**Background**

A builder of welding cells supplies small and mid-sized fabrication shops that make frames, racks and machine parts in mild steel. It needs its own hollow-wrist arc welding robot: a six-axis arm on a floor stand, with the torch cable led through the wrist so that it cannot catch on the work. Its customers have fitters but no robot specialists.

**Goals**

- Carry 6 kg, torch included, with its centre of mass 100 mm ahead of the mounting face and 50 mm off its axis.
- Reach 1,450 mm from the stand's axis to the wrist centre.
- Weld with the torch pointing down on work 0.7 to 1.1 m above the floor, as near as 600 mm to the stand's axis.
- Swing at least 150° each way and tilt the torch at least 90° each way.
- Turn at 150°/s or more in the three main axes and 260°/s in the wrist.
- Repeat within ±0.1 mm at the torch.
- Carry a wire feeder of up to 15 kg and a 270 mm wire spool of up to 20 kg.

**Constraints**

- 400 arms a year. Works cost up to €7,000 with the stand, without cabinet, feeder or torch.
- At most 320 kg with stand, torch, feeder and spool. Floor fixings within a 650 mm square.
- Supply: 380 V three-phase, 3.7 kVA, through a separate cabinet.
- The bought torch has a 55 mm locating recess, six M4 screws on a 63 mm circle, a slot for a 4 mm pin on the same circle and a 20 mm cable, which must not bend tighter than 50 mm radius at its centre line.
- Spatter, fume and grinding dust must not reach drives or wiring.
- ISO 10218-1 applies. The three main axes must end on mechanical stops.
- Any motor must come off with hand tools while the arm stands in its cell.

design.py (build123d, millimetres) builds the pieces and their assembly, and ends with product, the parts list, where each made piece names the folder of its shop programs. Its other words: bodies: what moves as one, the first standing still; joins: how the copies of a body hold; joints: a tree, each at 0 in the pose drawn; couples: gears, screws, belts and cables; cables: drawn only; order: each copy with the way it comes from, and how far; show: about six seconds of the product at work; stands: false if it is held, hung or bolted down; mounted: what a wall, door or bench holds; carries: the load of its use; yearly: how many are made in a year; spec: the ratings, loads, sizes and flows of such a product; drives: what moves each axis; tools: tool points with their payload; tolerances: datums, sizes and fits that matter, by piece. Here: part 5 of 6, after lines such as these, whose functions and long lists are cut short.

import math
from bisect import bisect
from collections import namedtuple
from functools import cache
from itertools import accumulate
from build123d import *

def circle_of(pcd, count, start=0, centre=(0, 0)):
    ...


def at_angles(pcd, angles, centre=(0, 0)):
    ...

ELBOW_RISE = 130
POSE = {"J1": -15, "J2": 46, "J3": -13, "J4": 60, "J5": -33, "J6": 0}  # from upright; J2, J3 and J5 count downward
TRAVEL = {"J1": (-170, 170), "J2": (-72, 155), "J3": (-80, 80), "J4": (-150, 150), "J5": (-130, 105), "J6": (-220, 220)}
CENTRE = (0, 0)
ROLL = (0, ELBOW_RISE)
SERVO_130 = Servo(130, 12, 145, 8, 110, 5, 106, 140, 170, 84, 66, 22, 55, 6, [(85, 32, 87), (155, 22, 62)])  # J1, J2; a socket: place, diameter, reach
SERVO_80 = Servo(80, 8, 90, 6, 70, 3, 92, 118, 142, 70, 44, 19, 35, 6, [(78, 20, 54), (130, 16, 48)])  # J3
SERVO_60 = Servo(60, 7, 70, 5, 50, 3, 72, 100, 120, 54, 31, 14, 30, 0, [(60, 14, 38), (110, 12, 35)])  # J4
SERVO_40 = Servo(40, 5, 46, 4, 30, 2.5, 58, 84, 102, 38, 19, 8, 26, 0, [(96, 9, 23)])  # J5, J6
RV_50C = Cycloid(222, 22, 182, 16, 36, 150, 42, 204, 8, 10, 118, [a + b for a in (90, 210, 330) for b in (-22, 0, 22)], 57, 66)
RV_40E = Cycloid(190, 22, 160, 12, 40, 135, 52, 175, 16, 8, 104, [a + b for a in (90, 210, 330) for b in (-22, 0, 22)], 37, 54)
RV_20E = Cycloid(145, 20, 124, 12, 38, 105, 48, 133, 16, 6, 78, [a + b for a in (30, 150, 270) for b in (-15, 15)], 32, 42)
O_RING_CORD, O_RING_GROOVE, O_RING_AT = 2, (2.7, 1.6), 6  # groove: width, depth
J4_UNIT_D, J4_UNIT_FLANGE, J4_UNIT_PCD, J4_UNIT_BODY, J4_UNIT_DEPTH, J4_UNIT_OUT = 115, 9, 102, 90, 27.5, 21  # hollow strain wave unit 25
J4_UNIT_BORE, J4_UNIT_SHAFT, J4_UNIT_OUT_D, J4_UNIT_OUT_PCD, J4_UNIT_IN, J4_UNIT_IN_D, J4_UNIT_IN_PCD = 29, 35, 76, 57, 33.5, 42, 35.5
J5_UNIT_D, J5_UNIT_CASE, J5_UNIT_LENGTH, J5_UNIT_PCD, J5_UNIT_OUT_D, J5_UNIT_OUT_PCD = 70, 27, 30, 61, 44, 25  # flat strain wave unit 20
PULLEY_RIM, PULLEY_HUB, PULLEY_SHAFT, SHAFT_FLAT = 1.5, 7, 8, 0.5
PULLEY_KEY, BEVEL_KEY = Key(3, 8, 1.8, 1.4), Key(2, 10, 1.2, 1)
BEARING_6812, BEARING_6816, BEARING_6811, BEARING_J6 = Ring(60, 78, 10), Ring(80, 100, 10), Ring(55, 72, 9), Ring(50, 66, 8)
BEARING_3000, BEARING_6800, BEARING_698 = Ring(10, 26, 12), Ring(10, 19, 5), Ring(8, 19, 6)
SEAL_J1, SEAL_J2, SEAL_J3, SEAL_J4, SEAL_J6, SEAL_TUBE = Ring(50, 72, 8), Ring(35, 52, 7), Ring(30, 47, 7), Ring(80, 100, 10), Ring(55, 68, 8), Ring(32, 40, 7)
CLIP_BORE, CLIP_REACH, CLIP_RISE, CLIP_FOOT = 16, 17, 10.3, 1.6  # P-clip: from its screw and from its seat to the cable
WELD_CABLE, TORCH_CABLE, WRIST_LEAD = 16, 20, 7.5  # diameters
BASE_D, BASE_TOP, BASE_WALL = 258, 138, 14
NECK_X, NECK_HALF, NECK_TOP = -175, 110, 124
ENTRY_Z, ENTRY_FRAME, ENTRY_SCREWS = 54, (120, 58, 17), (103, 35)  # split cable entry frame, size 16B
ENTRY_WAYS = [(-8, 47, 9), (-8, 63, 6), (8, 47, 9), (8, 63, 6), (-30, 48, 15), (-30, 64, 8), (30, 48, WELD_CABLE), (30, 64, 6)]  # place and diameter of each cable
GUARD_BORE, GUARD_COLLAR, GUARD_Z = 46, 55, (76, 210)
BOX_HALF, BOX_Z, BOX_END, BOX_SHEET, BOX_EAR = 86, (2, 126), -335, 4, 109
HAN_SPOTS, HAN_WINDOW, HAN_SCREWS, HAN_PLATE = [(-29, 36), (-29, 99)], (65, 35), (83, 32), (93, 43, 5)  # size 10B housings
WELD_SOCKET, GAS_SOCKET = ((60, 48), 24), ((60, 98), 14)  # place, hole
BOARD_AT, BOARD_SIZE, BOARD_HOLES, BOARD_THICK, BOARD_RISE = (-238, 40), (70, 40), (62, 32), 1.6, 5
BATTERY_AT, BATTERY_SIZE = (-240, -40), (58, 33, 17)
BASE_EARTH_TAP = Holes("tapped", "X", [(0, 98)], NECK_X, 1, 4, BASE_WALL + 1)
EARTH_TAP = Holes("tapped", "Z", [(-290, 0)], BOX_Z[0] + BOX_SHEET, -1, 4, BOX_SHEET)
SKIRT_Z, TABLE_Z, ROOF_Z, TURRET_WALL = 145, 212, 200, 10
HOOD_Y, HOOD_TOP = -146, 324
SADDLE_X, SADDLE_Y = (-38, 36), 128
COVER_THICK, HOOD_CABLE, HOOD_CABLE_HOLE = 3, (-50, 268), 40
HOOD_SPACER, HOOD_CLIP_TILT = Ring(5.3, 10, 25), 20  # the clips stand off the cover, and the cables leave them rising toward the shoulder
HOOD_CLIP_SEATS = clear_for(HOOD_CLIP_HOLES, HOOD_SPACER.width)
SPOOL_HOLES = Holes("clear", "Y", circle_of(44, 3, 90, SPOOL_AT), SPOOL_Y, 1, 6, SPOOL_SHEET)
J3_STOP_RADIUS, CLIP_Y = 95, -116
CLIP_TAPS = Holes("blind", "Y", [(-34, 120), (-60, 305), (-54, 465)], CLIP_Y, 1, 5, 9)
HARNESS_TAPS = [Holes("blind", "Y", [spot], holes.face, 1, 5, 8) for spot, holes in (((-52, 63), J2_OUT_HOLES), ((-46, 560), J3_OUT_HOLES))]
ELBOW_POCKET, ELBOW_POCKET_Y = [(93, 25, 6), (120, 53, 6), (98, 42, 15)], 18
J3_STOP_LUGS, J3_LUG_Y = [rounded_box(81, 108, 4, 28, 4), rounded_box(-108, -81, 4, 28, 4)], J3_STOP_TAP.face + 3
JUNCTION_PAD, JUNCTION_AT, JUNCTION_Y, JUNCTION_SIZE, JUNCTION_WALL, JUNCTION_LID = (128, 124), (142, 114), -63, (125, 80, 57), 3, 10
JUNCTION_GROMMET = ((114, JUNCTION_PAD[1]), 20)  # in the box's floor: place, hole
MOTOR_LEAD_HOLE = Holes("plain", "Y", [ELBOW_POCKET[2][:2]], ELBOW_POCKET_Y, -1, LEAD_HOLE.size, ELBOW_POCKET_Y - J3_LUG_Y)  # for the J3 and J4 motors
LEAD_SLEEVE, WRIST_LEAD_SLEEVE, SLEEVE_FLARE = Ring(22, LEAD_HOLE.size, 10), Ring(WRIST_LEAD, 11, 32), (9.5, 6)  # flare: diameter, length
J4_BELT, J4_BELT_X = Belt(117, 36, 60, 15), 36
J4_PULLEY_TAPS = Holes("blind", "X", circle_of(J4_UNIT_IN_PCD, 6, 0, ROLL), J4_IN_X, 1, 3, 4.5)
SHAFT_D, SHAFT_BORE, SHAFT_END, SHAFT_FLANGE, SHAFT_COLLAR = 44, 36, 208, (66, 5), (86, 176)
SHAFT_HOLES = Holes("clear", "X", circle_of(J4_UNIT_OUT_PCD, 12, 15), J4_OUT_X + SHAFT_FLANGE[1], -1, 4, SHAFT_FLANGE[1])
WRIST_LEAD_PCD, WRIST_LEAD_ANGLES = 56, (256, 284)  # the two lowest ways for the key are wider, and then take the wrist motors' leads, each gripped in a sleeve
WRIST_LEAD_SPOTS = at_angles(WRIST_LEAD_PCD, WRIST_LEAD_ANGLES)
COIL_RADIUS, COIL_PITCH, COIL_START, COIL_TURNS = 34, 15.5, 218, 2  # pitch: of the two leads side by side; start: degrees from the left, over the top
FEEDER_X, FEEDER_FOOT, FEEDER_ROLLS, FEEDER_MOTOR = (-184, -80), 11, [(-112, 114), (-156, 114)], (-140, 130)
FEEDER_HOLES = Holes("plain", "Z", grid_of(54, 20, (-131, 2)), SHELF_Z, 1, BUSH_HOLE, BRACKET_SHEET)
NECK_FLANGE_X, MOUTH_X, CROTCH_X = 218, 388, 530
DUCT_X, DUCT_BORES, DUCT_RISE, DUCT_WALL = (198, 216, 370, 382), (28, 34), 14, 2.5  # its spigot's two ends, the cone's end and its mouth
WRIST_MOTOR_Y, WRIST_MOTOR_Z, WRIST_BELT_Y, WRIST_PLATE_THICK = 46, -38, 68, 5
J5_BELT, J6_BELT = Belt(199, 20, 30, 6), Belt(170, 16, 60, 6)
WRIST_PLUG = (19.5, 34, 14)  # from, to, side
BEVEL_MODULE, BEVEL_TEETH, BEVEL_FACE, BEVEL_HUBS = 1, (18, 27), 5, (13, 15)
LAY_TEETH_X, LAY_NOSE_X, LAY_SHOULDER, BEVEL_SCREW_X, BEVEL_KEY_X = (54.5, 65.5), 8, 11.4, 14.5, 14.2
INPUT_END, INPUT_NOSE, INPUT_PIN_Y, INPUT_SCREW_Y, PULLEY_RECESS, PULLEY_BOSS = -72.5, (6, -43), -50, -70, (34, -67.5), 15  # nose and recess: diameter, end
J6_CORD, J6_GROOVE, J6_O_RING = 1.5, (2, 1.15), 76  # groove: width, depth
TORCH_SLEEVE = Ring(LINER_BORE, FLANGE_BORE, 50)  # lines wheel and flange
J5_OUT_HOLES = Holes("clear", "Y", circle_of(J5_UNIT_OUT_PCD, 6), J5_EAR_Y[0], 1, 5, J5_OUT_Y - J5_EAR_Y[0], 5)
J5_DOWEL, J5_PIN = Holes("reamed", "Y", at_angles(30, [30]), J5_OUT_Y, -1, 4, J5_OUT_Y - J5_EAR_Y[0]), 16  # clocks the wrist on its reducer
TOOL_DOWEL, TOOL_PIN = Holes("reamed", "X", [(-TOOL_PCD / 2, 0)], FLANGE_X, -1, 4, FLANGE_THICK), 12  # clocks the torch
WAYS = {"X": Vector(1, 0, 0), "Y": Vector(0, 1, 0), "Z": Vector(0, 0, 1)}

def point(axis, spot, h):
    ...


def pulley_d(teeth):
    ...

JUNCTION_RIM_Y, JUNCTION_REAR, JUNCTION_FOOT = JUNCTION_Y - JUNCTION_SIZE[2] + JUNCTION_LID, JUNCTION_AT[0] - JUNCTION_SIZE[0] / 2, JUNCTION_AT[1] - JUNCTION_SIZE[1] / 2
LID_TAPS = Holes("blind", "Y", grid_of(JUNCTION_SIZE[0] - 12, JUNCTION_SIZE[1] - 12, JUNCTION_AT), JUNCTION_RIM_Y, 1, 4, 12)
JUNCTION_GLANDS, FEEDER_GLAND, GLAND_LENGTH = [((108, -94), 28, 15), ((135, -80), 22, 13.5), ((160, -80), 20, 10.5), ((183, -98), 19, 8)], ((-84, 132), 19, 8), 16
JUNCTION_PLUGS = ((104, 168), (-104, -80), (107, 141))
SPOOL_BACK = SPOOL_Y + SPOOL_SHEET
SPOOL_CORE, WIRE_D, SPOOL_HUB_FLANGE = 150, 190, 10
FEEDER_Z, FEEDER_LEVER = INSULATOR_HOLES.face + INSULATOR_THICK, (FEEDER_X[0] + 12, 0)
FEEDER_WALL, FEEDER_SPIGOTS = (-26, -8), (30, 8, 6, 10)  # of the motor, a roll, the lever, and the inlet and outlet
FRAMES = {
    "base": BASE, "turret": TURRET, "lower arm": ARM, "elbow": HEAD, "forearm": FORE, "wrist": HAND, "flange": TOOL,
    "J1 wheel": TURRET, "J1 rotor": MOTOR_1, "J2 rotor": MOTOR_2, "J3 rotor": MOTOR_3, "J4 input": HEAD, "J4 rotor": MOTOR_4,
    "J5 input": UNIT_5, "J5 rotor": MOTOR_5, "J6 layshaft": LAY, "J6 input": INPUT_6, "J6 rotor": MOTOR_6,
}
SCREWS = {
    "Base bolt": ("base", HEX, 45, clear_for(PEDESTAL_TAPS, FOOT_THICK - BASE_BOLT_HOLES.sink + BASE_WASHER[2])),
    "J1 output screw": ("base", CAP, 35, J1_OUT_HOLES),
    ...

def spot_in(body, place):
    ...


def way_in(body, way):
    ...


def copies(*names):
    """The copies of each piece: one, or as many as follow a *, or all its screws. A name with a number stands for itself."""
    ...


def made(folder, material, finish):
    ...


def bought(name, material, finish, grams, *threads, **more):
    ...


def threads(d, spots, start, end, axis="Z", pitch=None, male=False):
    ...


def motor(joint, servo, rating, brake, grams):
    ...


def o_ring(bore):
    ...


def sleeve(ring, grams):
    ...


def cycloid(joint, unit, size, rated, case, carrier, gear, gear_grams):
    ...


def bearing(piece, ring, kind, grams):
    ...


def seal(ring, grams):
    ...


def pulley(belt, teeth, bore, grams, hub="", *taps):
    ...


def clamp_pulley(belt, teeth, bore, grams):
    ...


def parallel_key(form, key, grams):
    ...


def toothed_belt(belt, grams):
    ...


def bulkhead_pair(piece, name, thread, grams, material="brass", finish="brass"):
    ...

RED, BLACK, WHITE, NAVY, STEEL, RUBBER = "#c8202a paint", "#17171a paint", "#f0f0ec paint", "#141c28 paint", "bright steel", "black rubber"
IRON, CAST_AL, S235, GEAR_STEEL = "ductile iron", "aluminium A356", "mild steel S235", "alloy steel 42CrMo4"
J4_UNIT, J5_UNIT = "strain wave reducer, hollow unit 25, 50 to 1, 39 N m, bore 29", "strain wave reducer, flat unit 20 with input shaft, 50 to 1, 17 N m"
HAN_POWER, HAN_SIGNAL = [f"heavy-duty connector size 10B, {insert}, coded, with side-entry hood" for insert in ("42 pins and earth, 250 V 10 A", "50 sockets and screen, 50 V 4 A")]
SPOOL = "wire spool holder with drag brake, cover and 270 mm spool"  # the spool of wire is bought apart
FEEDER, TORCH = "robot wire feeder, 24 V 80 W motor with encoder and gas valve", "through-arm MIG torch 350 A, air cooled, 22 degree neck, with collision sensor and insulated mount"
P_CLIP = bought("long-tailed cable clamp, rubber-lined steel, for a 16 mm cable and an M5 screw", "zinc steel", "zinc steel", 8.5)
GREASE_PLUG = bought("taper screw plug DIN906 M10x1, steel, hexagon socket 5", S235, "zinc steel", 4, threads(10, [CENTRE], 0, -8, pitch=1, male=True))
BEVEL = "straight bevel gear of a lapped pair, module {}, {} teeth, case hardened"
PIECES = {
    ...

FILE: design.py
    "Box hood": made("box_hood", S235, BLACK),
    "Box tray": made("box_tray", S235, BLACK),
    "Battery board": made("battery_board", "FR4", "green plastic"),
    "Turret": made("turret", IRON, RED),
    "J1 pinion": made("j1_pinion", GEAR_STEEL, STEEL),
    "Hood cover": made("hood_cover", S235, BLACK),
    "Spool bracket": made("spool_bracket", S235, BLACK),
    "Lower arm": made("lower_arm", IRON, RED),
    "Elbow housing": made("elbow_housing", CAST_AL, RED),
    "Belt case": made("belt_case", "aluminium 6061-T6", RED),
    "J4 nut plate": made("j4_nut_plate", S235, "zinc steel"),
    "Case cover": made("case_cover", S235, RED),
    "Belt lid": made("belt_lid", S235, RED),
    "Cable liner": made("cable_liner", "acetal (POM)", "white plastic"),
    "J4 shaft": made("j4_shaft", GEAR_STEEL, STEEL),
    "Lead drum": made("lead_drum", "PA12", "white plastic"),
    "Feeder bracket": made("feeder_bracket", S235, "#4a4a50 paint"),
    "Feeder insulator": made("feeder_insulator", "acetal (POM)", "black plastic"),
    "Forearm": made("forearm", CAST_AL, RED),
    "Cable duct": made("cable_duct", "PA12", "black plastic"),
    "Duct seal": made("duct_seal", "foam", "black rubber"),  # closed-cell EPDM, self-adhesive
    "Fork cover": made("fork_cover", "aluminium 5052-H32", WHITE),
    "Motor plate": made("motor_plate", S235, "zinc steel"),
    "Wrist body": made("wrist_body", CAST_AL, RED),
    "Trunnion": made("trunnion", "steel C45", "blackened steel"),
    "J6 input shaft": made("j6_input_shaft", GEAR_STEEL, STEEL),
    "Lay pinion": made("lay_pinion", GEAR_STEEL, STEEL),
    "Lay sleeve": made("lay_sleeve", "steel C45", STEEL),
    "J6 wheel": made("j6_wheel", GEAR_STEEL, STEEL),
    "J6 spigot ring": made("j6_spigot_ring", "steel C45", STEEL),
    "J6 housing": made("j6_housing", "aluminium 6061-T6", RED),
    "Tool flange": made("tool_flange", GEAR_STEEL, "blackened steel"),
    **motor("J1", SERVO_130, "1.5 kW 4.8 N m", 12, 8000),
    **motor("J2", SERVO_130, "1.5 kW 4.8 N m", 12, 8000),
    **motor("J3", SERVO_80, "1 kW 3.18 N m", 4, 3600),
    **motor("J4", SERVO_60, "400 W 1.27 N m", 1.3, 1600),
    **motor("J5", SERVO_40, "100 W 0.32 N m", 0.32, 650),
    **motor("J6", SERVO_40, "100 W 0.32 N m", 0.32, 650),
    **cycloid("J1", RV_50C, "50C, hollow", 490, 5600, 6700, "centre gear", 2300),
    **cycloid("J2", RV_40E, "40E", 412, 3600, 5700, "input gear", 300),
    **cycloid("J3", RV_20E, "20E", 167, 1750, 2950, "input gear", 170),
    "J4 reducer housing": bought(J4_UNIT, "alloy steel", RED, 1428),
    "J4 reducer output": bought(J4_UNIT, "bearing steel", STEEL, 420, threads(4, SHAFT_HOLES.spots, J4_UNIT_OUT, J4_UNIT_OUT - 6)),
    "J4 reducer input shaft": bought(J4_UNIT, "alloy steel", STEEL, 200, threads(3, circle_of(J4_UNIT_IN_PCD, 6), -J4_UNIT_IN, J4_PULLEY_TAPS.depth - J4_UNIT_IN)),
    "J5 reducer housing": bought(J5_UNIT, "alloy steel", "blackened steel", 480, threads(3, circle_of(J5_UNIT_PCD, 12, 15), 0, -9)),
    "J5 reducer output": bought(J5_UNIT, "bearing steel", STEEL, 170, threads(5, J5_OUT_HOLES.spots, -J5_UNIT_LENGTH, 8 - J5_UNIT_LENGTH)),
    "J5 reducer input shaft": bought(J5_UNIT, "alloy steel", STEEL, 12),
    **bearing("J1 bearing", BEARING_6812, "thin section ball bearing 6812, {}, 11.4 kN", 103),
    **bearing("J4 bearing", BEARING_6816, "thin section ball bearing 6816-2RS, {}, 12.7 kN", 150),
    **bearing("J5 bearing", BEARING_6811, "thin section ball bearing 6811-2RS, {}, 8.8 kN", 83),
    **bearing("J6 bearing", BEARING_J6, "crossed roller bearing {}, 5.1 kN", 80),
    **bearing("Input bearing", BEARING_3000, "double row angular contact ball bearing 3000-2RS, {}, 5.7 kN", 25),
    **{f"{place} lay bearing {side} ring": {"bought": f"BEARING {size}"} for place, size in (("Rear", 698), ("Front", 6800)) for side in ("inner", "outer")},
    "J1 seal": seal(SEAL_J1, 35),
    "J2 seal": seal(SEAL_J2, 18),
    "J3 seal": seal(SEAL_J3, 16),
    "J4 seal": seal(SEAL_J4, 60),
    "J6 front seal": seal(SEAL_J6, 22),
    "J6 rear seal": seal(SEAL_TUBE, 8),
    "Wrist end cap": bought("sealing end cap 35 x 4, nbr", "rubber", RUBBER, 5),
    # Stock pulleys and bevel gears come bored, keywayed, drilled and tapped to order.
    "J4 motor pulley": clamp_pulley(J4_BELT, J4_BELT.small, SERVO_60.shaft, 44),
    "J4 reducer pulley": pulley(J4_BELT, J4_BELT.large, J4_UNIT_BORE, 60),
    "J5 motor pulley": clamp_pulley(J5_BELT, J5_BELT.small, PULLEY_SHAFT, 11),
    "J5 reducer pulley": clamp_pulley(J5_BELT, J5_BELT.large, PULLEY_SHAFT, 19),
    "J6 motor pulley": clamp_pulley(J6_BELT, J6_BELT.small, PULLEY_SHAFT, 8),
    "J6 input pulley": pulley(
        J6_BELT, J6_BELT.large, PULLEY_SHAFT, 48, " with a keyway", threads(3, [(0, WRIST_BELT_Y + INPUT_SCREW_Y)], pulley_d(J6_BELT.large) / 2 - 1.3, PULLEY_SHAFT / 2 + PULLEY_KEY.way, "X"),
    ),
    "Pulley key": parallel_key("B", PULLEY_KEY, 0.55),
    "Bevel key": parallel_key("A", BEVEL_KEY, 0.3),
    "J5 dowel": bought(f"pull dowel DIN 7979 D {J5_DOWEL.size} x {J5_PIN}, hardened, m6", "hardened alloy steel", STEEL, 1.4),
    "J4 belt": toothed_belt(J4_BELT, 13),
    "J5 belt": toothed_belt(J5_BELT, 9),
    "J6 belt": toothed_belt(J6_BELT, 7),
    "Bevel pinion": bought(BEVEL.format(BEVEL_MODULE, BEVEL_TEETH[0]), "hardened alloy steel", STEEL, 8),
    "Bevel wheel": bought(BEVEL.format(BEVEL_MODULE, BEVEL_TEETH[1]), "hardened alloy steel", STEEL, 20, threads(4, [(0, BEVEL_SCREW_X)], -BEVEL_HUBS[1] / 2, -BEARING_698.bore / 2, "X")),
    "Bevel pinion pin": bought("slotted spring pin ISO 8752 2 x 12, heavy duty, 2.82 kN", "spring steel", "blackened steel", 0.18, flexible=True),
    "Bevel shim": bought("shim ring DIN 988 19 x 26 x 0.3", "spring steel", STEEL, 0.6),
    "Input circlip": bought("bore circlip DIN 472 26 x 1.2, groove 27.2 x 1.3", "spring steel", "blackened steel", 1.6),
    "Tool pin": {"bought": f"ISO2338 {TOOL_DOWEL.size}x{TOOL_PIN}"},
    "Motor key": bought("parallel key DIN6885 A 6 x 6 x 25, steel C45", "steel C45", STEEL, 6.7),
    "J1 pinion washer": bought("shaft end washer 28 x 6.6 x 3", "steel C45", "blackened steel", 14),
    "Grease plug": GREASE_PLUG,
    "Outlet plug": GREASE_PLUG,
    "J1 motor O-ring": o_ring(SERVO_130.pilot - 2 * O_RING_CORD),
    "Duct O-ring": o_ring(SHAFT_BORE - 2 * O_RING_CORD),
    "J6 O-ring": bought(f"O-ring {J6_O_RING} x {J6_CORD}, nbr 70", "rubber NBR", RUBBER, 0.5),
    "Bonded seal": bought("bonded seal M6, 6.7 x 11 x 1, nitrile, 400 bar", "steel", "zinc steel", 0.45),
    "Lead sleeve": sleeve(LEAD_SLEEVE, 1.5),
    "Wrist lead sleeve": sleeve(WRIST_LEAD_SLEEVE, 2.1),
    "Wrist motor plug": bought("keyed angled plug for a 40 flange servo motor, 12 poles", "PA6", "black plastic", 5),
    "Torch cable sleeve": sleeve(TORCH_SLEEVE, 9),
    "Cable entry frame": bought("split cable entry frame 120 x 58 x 17, with eight strain relief inserts", "PA6", "black plastic", 110),
    "Hood clip nut": {"bought": "ISO7040 M5"},
    "Hole plug": bought("blanking plug for a 12 mm hole, flat head 15.5, epdm", "rubber", RUBBER, 0.8),
    "Stop buffer": bought("polyurethane stop buffer 36 x 18, bonded to a steel washer, for M16", "polyurethane", "black plastic", 24),
    "Hood clip": P_CLIP,
    "Hood clip spacer": bought("steel spacer 10 x 5.3 x 25", "zinc steel", "zinc steel", 11),
    "Arm clip": P_CLIP,
    "Hood grommet": bought("rubber grommet for a 40 mm hole, 40 x 32, 3 mm panel", "rubber", RUBBER, 6),
    "Junction grommet": bought("flanged rubber push-in grommet for a 20 mm hole, for two 7.5 mm cables", "rubber", RUBBER, 2.2),
    "Base dowel": {"bought": "ISO2338 12x30"},
    "Base washer": {"bought": "ISO7089 M16"},
    "Harness connector": bought(HAN_POWER, "aluminium", "#9a9da0 paint", 230),
    "Connector hood": bought(HAN_POWER, "aluminium", "#9a9da0 paint", 190),
    "Encoder connector": bought(HAN_SIGNAL, "aluminium", "#9a9da0 paint", 230),
    "Encoder connector hood": bought(HAN_SIGNAL, "aluminium", "#9a9da0 paint", 190),
    **bulkhead_pair("Welding socket", "insulated welding current panel socket 50-70, 400 A", WELD_SOCKET[1], 95, "PA6", "black plastic"),
    **bulkhead_pair("Gas fitting", "bulkhead fitting for 6 mm gas hose", GAS_SOCKET[1], 55),
    **bulkhead_pair("Wire guide", "bulkhead connector for wire conduit, with an insulating liner", GAS_SOCKET[1], 55),
    "Board spacer": bought("nylon spacer 6 x 3.2 x 5", "pa66", "white plastic", 0.1),
    "Encoder battery": bought("lithium battery pack 3.6 V 5.2 Ah, two ER14505 cells in a holder with plug", "ABS", "black plastic", 52),
    "Earth terminal": bought("ring terminal M4, 2.5 mm2", "copper", "tin", 1),  # its seat is left bare of paint
    "Junction box": bought(
        "die-cast junction box 125 x 80 x 57, IP65, with a partition, five split cable glands and keyed plugs for 56 cores", "aluminium", BLACK, 460,
        threads(LID_TAPS.size, LID_TAPS.spots, LID_TAPS.face, LID_TAPS.face + LID_TAPS.depth, "Y"),
    ),
    "Junction lid": bought("die-cast lid 125 x 80 with its gasket, IP65", "aluminium", BLACK, 105),
    "Spool hub": bought(SPOOL, "aluminium", BLACK, 650, threads(6, SPOOL_HOLES.spots, SPOOL_BACK, SPOOL_BACK + SPOOL_HUB_FLANGE, "Y")),
    "Wire spool": bought(SPOOL, "PS", "#303236 plastic", 650),
    "Welding wire": bought(SPOOL, "steel", "copper", 5000),
    "Spool cover": bought(SPOOL, "PC", "clear", 520),
    "Feeder body": bought(
        FEEDER, "aluminium", "aluminium", 620, threads(6, FEEDER_HOLES.spots, FEEDER_Z, FEEDER_Z + 10), threads(8, FEEDER_ROLLS, FEEDER_WALL[1], FEEDER_WALL[1] - 8, "Y"),
        threads(6, [FEEDER_LEVER], ELBOW_RISE + 33, ELBOW_RISE + 26), threads(10, [ROLL], FEEDER_X[1], FEEDER_X[1] - 8, "X"), threads(10, [ROLL], FEEDER_X[0], FEEDER_X[0] + 8, "X"),
    ),
    "Feed roll": bought(FEEDER, "steel", "blackened steel", 80, threads(8, [CENTRE], 0, -8, male=True)),
    "Feeder motor": bought(FEEDER, "steel", "#2c2e30 paint", 1700),
    "Feeder lever": bought(FEEDER, "PA6", "black plastic", 25, threads(6, [FEEDER_LEVER], ELBOW_RISE + 38, ELBOW_RISE + 26, male=True)),
    "Feeder inlet": bought(FEEDER, "PA6", "black plastic", 8, threads(10, [ROLL], FEEDER_X[0], FEEDER_X[0] + 8, "X", male=True)),
    "Insulating bush": bought("insulating shoulder bush for M6, 8.7 x 4.8, flange 14 x 2", "PA6-GF30", "black plastic", 0.5),
    "Feeder outlet": bought(FEEDER, "brass", "brass", 150, threads(10, [ROLL], FEEDER_X[1], FEEDER_X[1] - 8, "X", male=True)),
    "Torch mount": bought(TORCH, "aluminium", BLACK, 160),
    "Collision sensor": bought(TORCH, "aluminium", "aluminium", 450),
    "Torch neck": bought(TORCH, "brass", "blackened steel", 220),
    "Gas nozzle": bought(TORCH, "copper", "copper", 120),
    **{name: {"bought": f"{standard} M{holes.size}x{length}"} for name, (_, standard, length, holes, *_) in SCREWS.items()},
}


def fixed(joint):
    return [f"{joint} motor {part}" for part in ("stator", "brake", "encoder")]


SPOOL_PARTS = ["Spool hub", "Wire spool", "Welding wire", "Spool cover"]
FEEDER_PARTS = ["Feeder body", "Feed roll *2", "Feeder motor", "Feeder lever", "Feeder inlet", "Feeder outlet"]
TORCH_PARTS = ["Torch mount", "Collision sensor", "Torch neck", "Gas nozzle"]
BODIES = {
    "base": ["Floor plate", "Base"],
    "turret": [
        "Turret", "J1 reducer case", "J1 O-ring", "J1 bearing outer ring", "J1 seal", "Upper bell mouth", "Grease plug-1", "Stop buffer-1", *fixed("J1"), "Hood cover", "Hood grommet", "Hood clip *2",
        "Hood clip spacer *2", "Hood clip nut *2", "J1 motor O-ring", "Lead sleeve-1", "Outlet plug-2", "Spool bracket", *SPOOL_PARTS, "Wire guide", "Wire guide nut", "J2 reducer case", "J2 O-ring", "J2 seal", *fixed("J2"),
    ],
    "lower arm": ["Lower arm", "J2 reducer carrier", "J3 reducer carrier", "Grease plug-2", "Grease plug-3", "Stop buffer-2", "Stop buffer-3", "Arm clip *5", "J2 face O-ring", "J3 face O-ring"],
    "elbow": [
        "Elbow housing", "J3 reducer case", "J3 O-ring", "J3 seal", *fixed("J3"), "Junction box", "Junction lid", "J4 reducer housing", "Belt case", *fixed("J4"), "J4 nut plate", "J4 belt",
        "Case cover", "Belt lid", "Cable liner", "J4 bearing outer ring", "J4 seal", "Feeder bracket", "Feeder insulator", "Insulating bush *4", *FEEDER_PARTS, "Lead sleeve-2", "Lead sleeve-3", "Junction grommet", "Outlet plug-3",
    ],
    "forearm": [
        "Forearm", "J4 reducer output", "J4 shaft", "J4 bearing inner ring", "Hole plug *2", "J5 reducer housing", *fixed("J5"), *fixed("J6"), "Motor plate *2", "J5 belt", "J6 belt",
        "Fork cover *2", "J5 bearing outer ring", "Wrist lead sleeve *2", "Wrist motor plug *2", "Lead drum *2", "Cable duct", "Duct O-ring", "Duct seal",
    ],
    "wrist": [
        "Wrist body", "J5 reducer output", "Trunnion", "J5 bearing inner ring", "Input bearing outer ring", "Bevel shim *2", "Input circlip", "Rear lay bearing outer ring", "Front lay bearing outer ring",
        "Lay sleeve", "Grease plug-4", "Outlet plug-4", "Wrist end cap", "J6 rear seal", "J6 bearing outer ring", "J6 spigot ring", "J6 O-ring", "J6 housing", "J6 front seal", "J5 dowel",
    ],
    "flange": ["Tool flange", "Tool pin", "J6 wheel", "J6 bearing inner ring", "Torch cable sleeve", *TORCH_PARTS],
    "J1 wheel": ["J1 reducer centre gear", "J1 bearing inner ring"],
    "J1 rotor": ["J1 motor rotor", "Motor key-1", "J1 pinion", "J1 pinion washer"],
    "J2 rotor": ["J2 motor rotor", "Motor key-2", "J2 reducer input gear", "Bonded seal-1"],
    "J3 rotor": ["J3 motor rotor", "Motor key-3", "J3 reducer input gear", "Bonded seal-2"],
    "J4 input": ["J4 reducer input shaft", "J4 reducer pulley"],
    "J4 rotor": ["J4 motor rotor", "J4 motor pulley"],
    "J5 input": ["J5 reducer input shaft", "J5 reducer pulley"],
    "J5 rotor": ["J5 motor rotor", "J5 motor pulley"],
    "J6 layshaft": ["Lay pinion", "Bevel wheel", "Bevel key", "Rear lay bearing inner ring", "Front lay bearing inner ring"],
    "J6 input": ["J6 input shaft", "J6 input pulley", "Pulley key", "Bevel pinion", "Bevel pinion pin", "Input bearing inner ring"],
    "J6 rotor": ["J6 motor rotor", "J6 motor pulley"],
}


def joined(how, host, *names):
    return [[copy, copies(host)[0], how] for copy in copies(*names)]


JOINS = [
    *joined("weld", "Floor plate", "Column", "Gusset *4"),  # MAG fillet welds
    *joined("weld", "Column", "Top plate", "Gusset *4"),
    *joined("press", "Top plate", "Base dowel *2"),
    *joined("press", "Base", "Guard tube"),
    *joined("press", "Guard tube", "Lower bell mouth"),
    *joined("press", "Turret", "Upper bell mouth", "J1 seal", "J2 seal", "Lead sleeve-1"),
    *joined("press", "J1 reducer centre gear", "J1 bearing inner ring"),
    *joined("snap", "Hood cover", "Hood grommet"),
    *joined("press", "Elbow housing", "J3 seal", "J4 seal", "Lead sleeve-2", "Lead sleeve-3"),
    *joined("press", "Junction box", "Junction grommet"),
    *joined("glue", "J4 shaft", "Lead drum *2"),  # epoxy
    *joined("glue", "Cable duct", "Duct seal"),
    *[join for joint in ("J4", "J5", "J6") for join in joined("clamp", f"{joint} motor rotor", f"{joint} motor pulley")],
    *joined("clamp", "J5 reducer input shaft", "J5 reducer pulley"),
    *joined("press", "J4 shaft", "J4 bearing inner ring", "Wrist lead sleeve *2"),
    *joined("press", "J5 motor encoder", "Wrist motor plug-1"),
    *joined("press", "J6 motor encoder", "Wrist motor plug-2"),
    *joined("press", "Forearm", "Hole plug *2"),
    *joined("press", "Trunnion", "J5 bearing inner ring"),
    *joined("press", "Wrist body", "Wrist end cap", "J6 rear seal", "J5 dowel"),
    *joined("snap", "Trunnion", "Input circlip"),
    *joined("press", "Tool flange", "Tool pin"),
    *joined("press", "J6 wheel", "Torch cable sleeve"),
    *joined("press", "Tool flange", "Torch cable sleeve"),
    *joined("snap", "Harness connector", "Connector hood"),
    *joined("snap", "Encoder connector", "Encoder connector hood"),
    *joined("press", "Feeder body", "Feeder motor"),
    *joined("press", "J6 housing", "J6 front seal"),
    *joined("press", "J6 input shaft", "Bevel pinion pin", "Input bearing inner ring"),
    *joined("press", "Lay pinion", "Rear lay bearing inner ring", "Front lay bearing inner ring"),
]
X, Y, Z = (1, 0, 0), (0, 1, 0), (0, 0, 1)

def hinge(name, on, moves, axis, frame=None):
    limits = {"range": [end - POSE[name] for end in TRAVEL[name]]} if name in TRAVEL else {}
    return {"name": name, "type": "hinge", "on": on, "moves": moves, "at": spot_in(moves, (0, *ROLL) if name == "J4 input" else (0, 0, 0)), "axis": way_in(frame or on, axis), **limits}


def couple(follows, drive, pair, **how):
    return {"follows": follows, "drive": drive, "between": copies(*pair), **how}


def drive(joint, rated, peak, speed, **more):
    return {"joint": joint, "by": copies(f"{joint} motor stator", f"{joint} motor rotor"), "rated": rated, "peak": peak, "speed": speed, "brake": True, **more}


def held_to_h7(*seats):
    """The seats that centre a reducer or a bearing; each is named by a point on its wall."""
    walls = [point(seat.axis, (seat.at[0] + seat.steps[0][0] / 2, seat.at[1]), seat.steps[0][1] - seat.way) for seat in seats]
    return {"features": [{"at": list(wall), "size": "H7"} for wall in walls]}


# ---------------------------------------------------------------- order of assembly
def put(body, moves, *names, **more):
    """The moves lead from the piece's place outward, in the body's frame."""
    if isinstance(moves, list):
        return {"put": copies(*names), "path": [way_in(body, move) for move in moves], **more}
    return {"put": copies(*names), "from": way_in(body, Vector(moves).normalized()), "travel": Vector(moves).length, **more}


def start(*names):
    return {"put": copies(*names)}


def laid(*names):
    return {"put": copies(*names), "in_place": "wound"}  # an O-ring is stretched over its pilot, a belt slipped over its slack pulleys


def fasten(name, pattern=0, extra=8):
    body, _, length, *patterns = SCREWS[name]
    holes, first = patterns[pattern], sum(len(holes.spots) for holes in patterns[:pattern])
    return put(body, tuple(WAYS[holes.axis] * -holes.way * (length + holes.sink + extra)), *copies(name)[first : first + len(holes.spots)])


def group(name, *steps):
    return {"group": name, "steps": list(steps)}


def keyed_motor(joint, *steps):
    rotor = f"{joint} rotor"
    return group(f"{joint} motor", start(*fixed(joint), f"{joint} motor rotor"), put(rotor, (15, 0, 0), f"Motor key-{joint[1]}"), *steps)


def belted_motor(joint, *steps):
    return group(f"{joint} motor", start(*fixed(joint), f"{joint} motor rotor"), *steps, put(f"{joint} rotor", (0, 0, 35), f"{joint} motor pulley"), fasten(f"{joint} motor clamp screw"))


def rings(piece):
    return f"{piece} inner ring", f"{piece} outer ring"


# The cables are threaded, plugged and clipped before the cover, clip or frame that shuts them in.
ORDER = [
    start("Floor plate"),
    put("base", (0, 0, 50), "Column"),
    *[put("base", (-50 * math.cos(a), -50 * math.sin(a), 0), f"Gusset-{k + 1}") for k in range(4) for a in [math.radians(45 + 90 * k)]],
    put("base", (0, 0, 50), "Top plate"),
    put("base", (0, 0, 30), "Base dowel *2"),
    group("centre gear", start("J1 reducer centre gear"), put("turret", (0, 0, 20), *rings("J1 bearing"))),
    group("J1 reducer", start("J1 reducer case", "J1 reducer carrier"), laid("J1 O-ring"), put("base", (0, 0, -10), "J1 face O-ring"), put("turret", (0, 0, 40), "@centre gear")),
    group(
        "waist", start("Turret"), put("turret", (0, 0, -90), "Upper bell mouth"), put("turret", (0, 0, -80), "J1 seal"), put("turret", (0, 0, 15), "Grease plug-1"),
        put("turret", (0, 0, -80), "@J1 reducer"), fasten("J1 case screw"), put("turret", (0, 0, -30), "Stop buffer-1"), fasten("J1 buffer screw"),
        put("base", (0, 0, -60), "Base"), fasten("J1 output screw"), put("base", (0, 0, -230), "Guard tube"), put("base", (0, 0, -100), "Lower bell mouth"), put("base", (0, -20, 0), "Outlet plug-1"),
    ),
    put("base", (0, 0, 60), "@waist"),
    *[put("base", [(0, 0, rise), (0, side * 120, 0)], *(f"{piece}-{k}" for k in pair)) for piece, rise in (("Base washer", 10), ("Base bolt", 55)) for side, pair in ((1, (1, 2)), (-1, (3, 4)))],
    keyed_motor("J1", put("J1 rotor", (0, 0, 60), "J1 pinion"), put("J1 rotor", (0, 0, 10), "J1 pinion washer"), fasten("J1 pinion screw, thread lock")),
    put("turret", (0, 0, 120), "J1 motor O-ring"), put("turret", (0, 0, 180), "@J1 motor"), fasten("J1 motor screw"),
    put("turret", (0, 60, 0), "J2 seal", "Outlet plug-2", "Lead sleeve-1"),
    group("J2 reducer", start("J2 reducer case", "J2 reducer carrier"), laid("J2 O-ring"), put("turret", (0, -10, 0), "J2 face O-ring")),
    put("turret", (0, -160, 0), "@J2 reducer"), fasten("J2 case screw"),
    keyed_motor("J2", put("J2 rotor", (0, 0, 60), "J2 reducer input gear"), put("J2 rotor", (0, 0, 10), "Bonded seal-1"), fasten("J2 draw bolt")),
    put("turret", (0, 130, 0), "@J2 motor"), fasten("J2 motor screw"),
    group("lower arm", start("Lower arm"), put("lower arm", (0, 20, 0), "Stop buffer-2", "Stop buffer-3"), fasten("Arm buffer screw"), fasten("Arm buffer screw", 1), put("lower arm", (0, -35, 0), "Grease plug-2", "Grease plug-3")),
    put("lower arm", (0, -140, 0), "@lower arm"), fasten("J2 output screw"),
    group("J3 reducer", start("J3 reducer case", "J3 reducer carrier"), laid("J3 O-ring"), put("elbow", (0, -10, 0), "J3 face O-ring")),
    keyed_motor("J3", put("J3 rotor", (0, 0, 40), "J3 reducer input gear"), put("J3 rotor", (0, 0, 10), "Bonded seal-2"), fasten("J3 draw bolt")),
    group("J4 reducer", start("J4 reducer housing", "J4 reducer output", "J4 reducer input shaft"), put("elbow", (-60, 0, 0), "Belt case"), put("elbow", (-30, 0, 0), "J4 reducer pulley"), fasten("J4 pulley screw")),
    belted_motor("J4"),
    group("J4 shaft", start("J4 shaft"), put("forearm", (0, 0, 45), "Lead drum-1"), put("forearm", (0, 0, -45), "Lead drum-2")),
    group("junction box", start("Junction box"), put("elbow", [(0, -8, 0), (0, 0, -31), (0, -60, 0)], "Junction grommet")),
    group(
        "elbow", start("Elbow housing"), put("elbow", (0, 30, 0), "J3 seal", "Outlet plug-3"), put("elbow", (0, -20, 0), "Lead sleeve-3"),
        put("elbow", (0, 45, 0), "Lead sleeve-2"), put("elbow", (0, -70, 0), "@J3 reducer"), fasten("J3 case screw"),
        put("elbow", (0, 70, 0), "@J3 motor"), fasten("J3 motor screw"),
        put("elbow", [(-14, 0, 0), (0, 0, 130)], "@J4 reducer"), fasten("J4 case screw"),
        put("elbow", (120, 0, 0), "@J4 shaft"), fasten("J4 output screw", extra=110), put("elbow", (40, 0, 0), *rings("J4 bearing")), put("elbow", (25, 0, 0), "J4 seal"), put("elbow", (40, 0, 0), "Wrist lead sleeve *2"),
        put("elbow", (-35, 0, 0), "J4 nut plate"), put("elbow", (60, 0, 0), "@J4 motor"), fasten("J4 motor screw"), laid("J4 belt"),
        put("elbow", [(-3, 0, 0), (0, 0, 130)], "Case cover"), fasten("Case cover screw"), put("elbow", (-100, 0, 0), "Cable liner"), fasten("Liner screw"),
        put("elbow", (0, -30, 0), "@junction box"), fasten("Junction box screw", extra=45), put("elbow", (0, -20, 0), "Junction lid"), fasten("Junction lid screw"),
    ),
    put("elbow", (0, 130, 0), "@elbow"), fasten("J3 output screw"),
    put("forearm", (30, 0, 0), "Forearm"), put("forearm", [(220, 0, 0), (0, 0, 90)], *copies("Neck screw")[:4]),  # with a long key, down the neck
    put("forearm", (540, 0, 0), *copies("Neck screw")[4:]), put("forearm", (30, 0, 0), "Hole plug *2"),
    group("duct", start("Cable duct"), put("forearm", [(-12, 0, 0), (-144, 0, -DUCT_RISE + 1), (-40, 0, 0)], "Duct seal"), laid("Duct O-ring")),
    put("forearm", [(18, 0, 0), (130, 0, 9), (50, 0, 0), (0, 0, 80)], "@duct"), fasten("Duct screw"),
    group("J5 reducer", start("J5 reducer housing", "J5 reducer output", "J5 reducer input shaft"), put("J5 input", (0, 0, 25), "J5 reducer pulley"), fasten("J5 input clamp screw")),
    put("forearm", [(0, -46, 0), (0, 0, 120)], "@J5 reducer"), fasten("J5 case screw"),
    group("wrist", start("Wrist body"), put("wrist", (35, 0, 0), "J6 rear seal")),
    # The wrist goes on while its other ear is still empty: dowel, screws and torque wrench come straight through that ear's bore.
    put("wrist", [(0, -2.3, 0), (110, 0, 0)], "@wrist"), put("wrist", (0, -115, 0), "J5 dowel"), fasten("J5 output screw", extra=95),
    group(
        "layshaft", start("Lay pinion"), put("wrist", (-55, 0, 0), *rings("Front lay bearing")), put("wrist", (-55, 0, 0), "Lay sleeve"), put("wrist", (-25, 0, 0), *rings("Rear lay bearing")),
        put("wrist", (0, 0, -10), "Bevel key"),
    ),
    put("wrist", (70, 0, 0), "@layshaft"), fasten("Lay sleeve set screw"),
    put("wrist", [(-13, 0, 0), (0, -65, 0)], "Bevel wheel"), fasten("Bevel wheel set screw"), put("wrist", [(0, 6, 0), (0, 0, 80)], "Wrist end cap"),
    group(
        "flange", start("J6 housing"), put("wrist", (20, 0, 0), "J6 front seal"), put("wrist", (35, 0, 0), "Tool flange"), put("wrist", (-20, 0, 0), *rings("J6 bearing")),
        put("wrist", (-20, 0, 0), "J6 spigot ring"), put("wrist", (-20, 0, 0), "J6 wheel"), fasten("J6 wheel screw"), put("wrist", (-55, 0, 0), "Torch cable sleeve"), put("wrist", (15, 0, 0), "Tool pin"),
    ),
    put("wrist", (20, 0, 0), "J6 O-ring"), put("wrist", (40, 0, 0), "@flange"), fasten("J6 housing screw"),
    put("wrist", (0, 0, -20), "Grease plug-4"), put("wrist", (0, 20, 0), "Outlet plug-4"),
    group("J6 input", start("J6 input shaft"), put("wrist", (0, 15, 0), "Bevel pinion"), put("J6 input", (15, 0, 0), "Bevel pinion pin"), put("wrist", (0, -25, 0), *rings("Input bearing"))),
    group(
        "trunnion", start("Trunnion"), put("wrist", (0, 25, 0), *rings("J5 bearing")), put("wrist", (0, -20, 0), "Bevel shim-1"), put("wrist", (0, -30, 0), "@J6 input"),
        put("wrist", (0, -15, 0), "Bevel shim-2"), put("wrist", (0, -15, 0), "Input circlip"),
    ),
    put("wrist", (0, -45, 0), "@trunnion"), fasten("Trunnion screw"), put("wrist", (0, -20, 0), "Pulley key"), put("wrist", (0, -20, 0), "J6 input pulley"), put("J6 input", [(-30, 0, 0), (0, -20, 0)], "J6 input set screw"),
    *[step for k, (joint, side) in enumerate((("J5", 1), ("J6", -1))) for step in (
        belted_motor(joint, put(f"{joint} rotor", (0, 0, 35), f"Motor plate-{k + 1}"), fasten("Wrist motor screw", k)),
        put("forearm", (0, side * 140, 0), f"@{joint} motor"), fasten("Motor plate screw", k), put("forearm", [(-side * 5, 0, 0), (0, -side * 40, 0)], f"Wrist motor plug-{k + 1}"),
    )],
    laid("J5 belt"), laid("J6 belt"),
    *[step for k, side in enumerate((1, -1)) for step in (put("forearm", (0, side * 20, 0), f"Fork cover-{k + 1}"), fasten("Fork cover screw", k))],
    put("flange", (30, 0, 0), *TORCH_PARTS), fasten("Torch screw", extra=70),
    group("feeder", start("Feeder bracket"), put("elbow", (0, 0, 20), "Feeder insulator"), put("elbow", (0, 0, 30), *FEEDER_PARTS), put("elbow", (0, 0, -10), "Insulating bush *4"), fasten("Feeder screw, thread lock")),
    put("elbow", [(0, 0, 1), (0, 200, 0)], "@feeder"), fasten("Feeder bracket screw, thread lock"),
    put("elbow", [(-3, 0, 0), (0, 0, 130)], "Belt lid"), fasten("Case cover screw", 1),
    put("lower arm", (0, -50, 0), "Arm clip *5"), fasten("Arm clip screw"), fasten("Arm clip screw", 1, 40), fasten("Arm clip screw", 2, 45),
    group(
        "hood cover", start("Hood cover"), put("turret", (0, -15, 0), "Hood grommet"), put("turret", (0, -30, 0), "Hood clip spacer *2"), put("turret", (0, -25, 0), "Hood clip *2"),
        fasten("Hood clip screw"), put("turret", (0, 20, 0), "Hood clip nut *2"),
    ),
    put("turret", (0, -30, 0), "@hood cover"), fasten("Hood screw"),
    put("turret", (0, 0, 30), "Spool bracket"), fasten("Spool bracket screw"), put("turret", (0, 70, 0), *SPOOL_PARTS), fasten("Spool hub screw"),
    put("turret", (-30, 0, 0), "Wire guide"), put("turret", (20, 0, 0), "Wire guide nut"),
    group(
        "tray", start("Box tray"), put("base", (-30, 0, 0), "Harness connector", "Encoder connector"), fasten("Connector screw"),
        put("base", (-30, 0, 0), "Welding socket", "Gas fitting"), put("base", (25, 0, 0), "Welding socket nut", "Gas fitting nut"),
        put("base", (0, 0, 20), "Board spacer *4"), put("base", (0, 0, 30), "Battery board"), fasten("Board screw"),
        put("base", (0, 0, 30), "Encoder battery"), fasten("Battery screw"), put("base", (0, 0, 20), "Earth terminal-1"), fasten("Earth screw"),
    ),
    put("base", (-30, 0, 0), "Cable entry frame", "Earth terminal-2"), fasten("Entry frame screw"), fasten("Earth screw", 1),
    put("base", (-60, 0, 0), "@tray"), fasten("Box screw"), put("base", [(0, 0, 12), (-200, 0, 0)], "Box hood"), fasten("Tray screw"), fasten("Tray screw", 1),
    put("base", (-45, 0, 0), "Connector hood", "Encoder connector hood"),
]


# ---------------------------------------------------------------- electrics
# The cabinet (380 V three-phase, 3.7 kVA) holds six servo drives, the 24 V supply, the brake relays and a two-channel safety relay,
# through which the stop buttons cut the drives and drop the brakes. Its cables end at the base's two connectors.
# Rails:  drives to motors 220 V three-phase, by connector 1 (J1, J2 8 A, peak 24; J3 5 A, peak 15: two contacts a phase; J4 2.6 A, peak 8; J5, J6 1 A, peak 3, J6 limited to 1.5);
#         24 V 8 A for the six brakes alone (3 A), by connector 1; earth to a screw in the tray and one in the base, and with each motor lead;
#         5 V 1.5 A and RS-485 for the six encoders, and the collision sensor's contact (24 V input), by connector 2, which is coded against connector 1;
#         3.6 V 0.3 mA from the battery, through the board's fuse and diodes, keeps the encoders' turns;
#         the welding set's own speed control drives the feeder (0 to 24 V, 5 A) and its gas valve by four poles of connector 1, and reads its encoder by four of connector 2;
#         welding current 350 A at 60% duty and shielding gas from their own sockets to the feeder, which stands on an insulator.
# Cables: J1 and J2 have a power and brake cable (4 x 1.5 + 2 x 0.5 mm2) and an encoder cable each, through the guard tube;
#         the upper harness, two cables, and the gas hose run inside the lower arm; the junction box's leads reach J3, J4 and the feeder;
#         J5 and J6 have one torsion-rated hybrid lead each, 7.5 across (4 x 0.5 + 2 x 0.25 mm2 and three screened pairs of 0.14);
#         the welding cable, 70 mm2, runs outside the arm in its clips, with a loop at each joint; the torch cable carries wire, current, gas and the sensor's pair.
#         Leads are threaded with their crimped contacts, which then latch into their plugs; the torch cable goes in from the flange, its 22 mm power pin first.
def route(d, finish, *legs):
    """A leg is a body and points in its frame; a point may be followed by the way that the cable runs there."""
    stops = [(body, Vector(spot_in(body, p[:3])), Vector(way_in(body, p[3:])) if p[3:] else None) for body, *points in legs for p in points]
    through = []
    for k, (body, place, way) in enumerate(stops):
        if way is None:
            way = (place - stops[max(k - 1, 0)][1] or Vector()).normalized() if k == len(stops) - 1 else (stops[k + 1][1] - place).normalized() + ((place - stops[k - 1][1]).normalized() if k else Vector())
        through.append([body, [round(v, 2) for v in place], [round(v, 4) for v in way.normalized()]])
    return {"d": d, "finish": finish, "through": through}


UP, DOWN, AHEAD, BACK, LEFT, RIGHT = Z, (0, 0, -1), X, (-1, 0, 0), Y, (0, -1, 0)
INSERT_X, TRAY_Z = BOX_END + 16, BOX_Z[0] + BOX_SHEET
POWER, SIGNAL = HAN_SPOTS
COIL_END, COIL_EXIT = 86, [(0.06, 60, 32.5), (0.23, 32.5, 30), (0.58, 8, 28.3)]  # degrees short of the sleeve; the bend into it: share of the way forward, degrees short, radius
CLIP_CABLE = [(x - CLIP_REACH, CLIP_Y - CLIP_RISE, z) for x, z in CLIP_TAPS.spots]
HARNESS_RUN = [(x + CLIP_REACH, taps.face - CLIP_RISE, z) for taps in HARNESS_TAPS for x, z in taps.spots]
HOOD_RUN = [(x, HOOD_CLIP_SEATS.face - CLIP_RISE, z) for spot in HOOD_CLIP_SEATS.spots for x, z in at_angles(2 * CLIP_REACH, [HOOD_CLIP_TILT - 90], spot)]
RISING = (math.cos(math.radians(HOOD_CLIP_TILT)), 0, math.sin(math.radians(HOOD_CLIP_TILT)))
GLANDS = [(*spot, JUNCTION_FOOT - GLAND_LENGTH) for spot, *_ in JUNCTION_GLANDS]


def through_waist(start, way, tube, *low):
    """From a socket's back through the entry frame, under the deck and up the guard tube."""
    y, z, _ = ENTRY_WAYS[way]
    return "base", (INSERT_X, *start, *AHEAD), (NECK_X - ENTRY_FRAME[2], y, z, *AHEAD), (NECK_X + BASE_WALL, y, z, *AHEAD), *low, (*tube, GUARD_Z[0] + 4, *UP), (*tube, GUARD_Z[1], *UP)


def out_of_saddle(x, z):
    return (x, SADDLE_Y - TURRET_WALL - 4, z, *LEFT), (x, SADDLE_Y, z, *LEFT)


def out_of_hood(x, z):
    return (HOOD_CABLE[0] + x, HOOD_Y - COVER_THICK / 2, HOOD_CABLE[1] + z, *RIGHT)


def to_motor(joint, servo, socket, body):
    place, _, reach = servo.sockets[socket]
    there = FRAMES[body].inverse() * FRAMES[f"{joint} rotor"]
    end = (there * Pos(reach, 0, -place)).position
    return (*end, *((there * Pos(0, 0, -place)).position - end))


def round_shaft(x, degrees, r):
    return (x, r * math.cos(math.radians(degrees)), ELBOW_RISE + r * math.sin(math.radians(degrees)))


def elbow_lead(d, gland, side, under, *outside):
    """Out of a gland, under the tube and through the elbow's plate; power leads keep to the rear, encoder leads to the front."""
    (x, z), start = MOTOR_LEAD_HOLE.spots[0], Vector(GLANDS[gland]) + (0, side * d / 2, 0)
    x, z = x + (gland - 1.5) * 7.5, z + side * 3.6
    return route(d, RUBBER, ("elbow", (*start, *DOWN), *under, (x, J3_LUG_Y + 3, z, *LEFT), (x, ELBOW_POCKET_Y, z, *LEFT), *outside))


def wrist_lead(k, *inside):
    """The two leads are taped side by side and set to a coil, which is turned onto the drum through the window; each then has its sleeve in the shaft's head.
    Over J4's travel the coil's radius goes from 30 to 45: it touches neither the drum nor the housing."""
    joint, spot, end = ("J5", "J6")[k], WRIST_LEAD_SPOTS[k], WRIST_LEAD_ANGLES[k] + POSE["J4"] + 360 * COIL_TURNS
    x, z = JUNCTION_GROMMET[0][0] + (0.5 - k) * COIL_PITCH / 2, JUNCTION_GROMMET[0][1]
    mouth, sweep, steps = SHAFT_COLLAR[1] + SLEEVE_FLARE[1], end - COIL_END - COIL_START, 27
    coil = [round_shaft(x + COIL_PITCH * sweep * n / steps / 360, COIL_START + sweep * n / steps, COIL_RADIUS) for n in range(steps + 1)]
    coil[0] += (0, -math.sin(math.radians(COIL_START)), math.cos(math.radians(COIL_START)))
    coil += [round_shaft(coil[-1][0] + share * (mouth - coil[-1][0]), end - short, r) for share, short, r in COIL_EXIT]
    plug = (FRAMES["forearm"].inverse() * FRAMES[f"{joint} rotor"] * Pos(WRIST_PLUG[1] - 6, 0, WRIST_PLUG[2] / 2 - SERVO_40.sockets[0][0])).position
    return route(
        WRIST_LEAD_SLEEVE.bore, RUBBER, ("elbow", (x, JUNCTION_PLUGS[1][1], z, *LEFT), (x, JUNCTION_Y + 6, z, *LEFT), *coil),
        ("forearm", (mouth, *spot, *AHEAD), (NECK_FLANGE_X + 8, *spot, *AHEAD), *inside, (*plug, *(RIGHT, LEFT)[k])),
    )


def inside_arm(d, waist, hood, turret, arm, elbow, finish=RUBBER):
    """Out of the hood, in at the shoulder's recess and out at the elbow's; the thinner lines are tied to the clipped one."""
    return route(d, finish, waist, ("turret", *turret[:2], out_of_hood(*hood), *turret[2:]), ("lower arm", *arm), ("elbow", *elbow))


CABLES = [
    # J1 and J2: power with brake, and encoder
    route(
        9, RUBBER, through_waist((POWER[0] + 8, POWER[1]), 0, (-10, 8), (-98, 10, 54), (-34, 13, 45)),
        ("turret", (-11, 24, 243), (-9, 60, 254), *out_of_saddle(-4.6, 256.5), (-50, 177, 257), (-180, 150, 278), (-250, 50, 305), to_motor("J1", SERVO_130, 0, "turret")),
    ),
    route(
        6, RUBBER, through_waist((SIGNAL[0] + 8, SIGNAL[1]), 1, (-3.5, 17), (-98, 4, 62), (-29, 19, 52)),
        ("turret", (-1, 24, 240), (-7, 64, 265), *out_of_saddle(-3.1, 264), (-44, 163, 269), (-160, 124, 290), (-222, 50, 350), to_motor("J1", SERVO_130, 1, "turret")),
    ),
    route(
        9, RUBBER, through_waist((POWER[0] + 22, POWER[1]), 2, (10, 8), (-100, 10, 40), (-24, 12, 38)),
        ("turret", (6, 21, 246), (3, 57, 261), *out_of_saddle(4.6, 256.5), (23, 172, 288), (32, 155, 348), (31, 119, 397), to_motor("J2", SERVO_130, 0, "turret")),
    ),
    route(
        6, RUBBER, through_waist((SIGNAL[0] + 22, SIGNAL[1]), 3, (3.5, 17), (-100, 17, 58), (-29, 29, 47)),
        ("turret", (10, 26, 239), (10, 68, 267), *out_of_saddle(3.1, 264), (8, 162, 296), (43, 176, 360), (66, 174, 408), to_motor("J2", SERVO_130, 1, "turret")),
    ),
    # upper harness: power with brakes, and encoders; and the gas hose. At the elbow the power cable stands out in a loop, inside the welding cable's
    inside_arm(
        15, through_waist((POWER[0] - 14, POWER[1]), 4, (8, -10), (-86, -36, 25), (-15, -20, 33)), (8, 0),
        [(10, -20, 244), (6, -57, 266), (-33, -173, 267), (-7, -191, 266), (27, -191, 267), (*HOOD_RUN[1], *RISING), (121, -171, 309)],
        [(33, -135, -47), (-22, -108, 14), (*HARNESS_RUN[0], *UP), (-36, -80, 152), (-44, -68, 300), (-38, -73, 471), (*HARNESS_RUN[1], *UP), (-31, -107, 631), (-25, -176, 661), (13, -236, 643)],
        [(71, -241, -24), (111, -185, -48), (119, -118, -16), (*GLANDS[0], *UP)],
    ),
    inside_arm(
        8, through_waist((SIGNAL[0] - 14, SIGNAL[1]), 5, (0, 3), (-103, -14, 63), (-37, 5, 39)), (0, 10.5),
        [(-1, -14, 260), (-25, -76, 283), (-34, -184, 276), (6, -203, 273), (56, -198, 271)],
        [(51, -189, -119), (45, -169, -78), (29, -137, -29), (-8, -106, 19), (-20, -98, 64), (-22, -80, 150), (-30, -72, 300), (-26, -76, 470), (-13, -78, 558), (-4, -96, 590)],
        [(26, -124, -8), (110, -126, -6), (168, -109, 16), (*GLANDS[3], *UP)],
    ),
    inside_arm(
        6, through_waist(GAS_SOCKET[0], 7, (-17, -1), (-109, 9, 71), (-33, -4, 55)), (0, -11),
        [(-22, -14, 243), (-26, -75, 253), (-35, -174, 256), (8, -184, 258), (56, -172, 278)],
        [(41, -172, -121), (34, -150, -72), (8, -128, -37), (-30, -108, 3), (-44, -106, 60), (-48, -86, 150), (-40, -84, 300), (-36, -86, 470), (-29, -89, 558), (-40, -111, 607)],
        [(-84, -131, 40), (-118, -94, 53), (-100, -46, 67), (FEEDER_X[1] + 7, -24, ELBOW_RISE - 14, *UP)], "blue plastic",
    ),
    # welding cable
    route(
        WELD_CABLE, RUBBER, through_waist(WELD_SOCKET[0], 6, (-8, -10), (-66, 5, 17), (-28, -4, 34)),
        ("turret", (-7, -24, 245), (-14, -56, 266), out_of_hood(-8, 0), (-51, -172, 264), (-26, -192, 250), (8, -191, 239), (*HOOD_RUN[0], *RISING), (134, -170, 290)),
        ("lower arm", (50, -144, -34), (-19, -128, 38), (*CLIP_CABLE[0], *UP), (*CLIP_CABLE[1], *UP), (*CLIP_CABLE[2], *UP), (-54, -144, 524), (-1, -226, 590)),
        ("elbow", (12, -249, 61), (-9, -204, 128), (-66, -100, 131), (FEEDER_X[1] + 7, -60, ELBOW_RISE - 4, *LEFT), (FEEDER_X[1] + 7, -34, ELBOW_RISE - 4, *LEFT)),
    ),
    # earth
    route(3, "green plastic", ("base", (INSERT_X, POWER[0] - 26, POWER[1], *AHEAD), (-296, -49, 21), (EARTH_TAP.spots[0][0], -12, EARTH_TAP.face + 2.2, *LEFT))),
    route(3, "green plastic", ("base", (INSERT_X, POWER[0] - 26, POWER[1] + 8, *AHEAD), (-225, -65, 91), (NECK_X - 2.2, -12, BASE_EARTH_TAP.spots[0][1], *LEFT))),
    # battery to its board; the board's six pairs to the encoder lines run as one
    *[
        route(1.5, finish, ("base", (BATTERY_AT[0] + x, BATTERY_AT[1] + BATTERY_SIZE[1] / 2, TRAY_Z + 11, *LEFT), (BOARD_AT[0] + x - 10, 10, TRAY_Z + 21), (BOARD_AT[0] + x - 17, BOARD_AT[1] - 12, TRAY_Z + 8, *DOWN)))
        for x, finish in ((0, "red plastic"), (2, "black plastic"))
    ],
    route(4, "grey plastic", ("base", (BOARD_AT[0], BOARD_AT[1] + 14, TRAY_Z + 8, *UP), (-274, 24, 52), (INSERT_X, SIGNAL[0], SIGNAL[1] - 10, *BACK))),
    # leads from the junction box
    elbow_lead(7, 1, -1, [(123, -71, 30), (97, -33, 35)], (97, 60, 32), (91, 100, 9), to_motor("J3", SERVO_80, 0, "elbow")),
    elbow_lead(5, 2, -1, [(150, -71, 32), (110, -35, 36)], (106, 60, 32), (98, 146, 8), to_motor("J3", SERVO_80, 1, "elbow")),
    elbow_lead(6, 1, 1, [(126, -65, 35), (98, -31, 43)], (100, 66, 45), (112, 95, 57), to_motor("J4", SERVO_60, 0, "elbow")),
    elbow_lead(5, 2, 1, [(151, -66, 37), (111, -35, 45)], (116, 56, 47), (156, 94, 56), to_motor("J4", SERVO_60, 1, "elbow")),
    wrist_lead(0, (320, -6, -30), (364, -12, -35)),
    wrist_lead(1, (323, 4, -27), (365, 6, -38), (396, 5, -61), (423, 0, -62), (480, -18, -62), (503, 0, -60)),
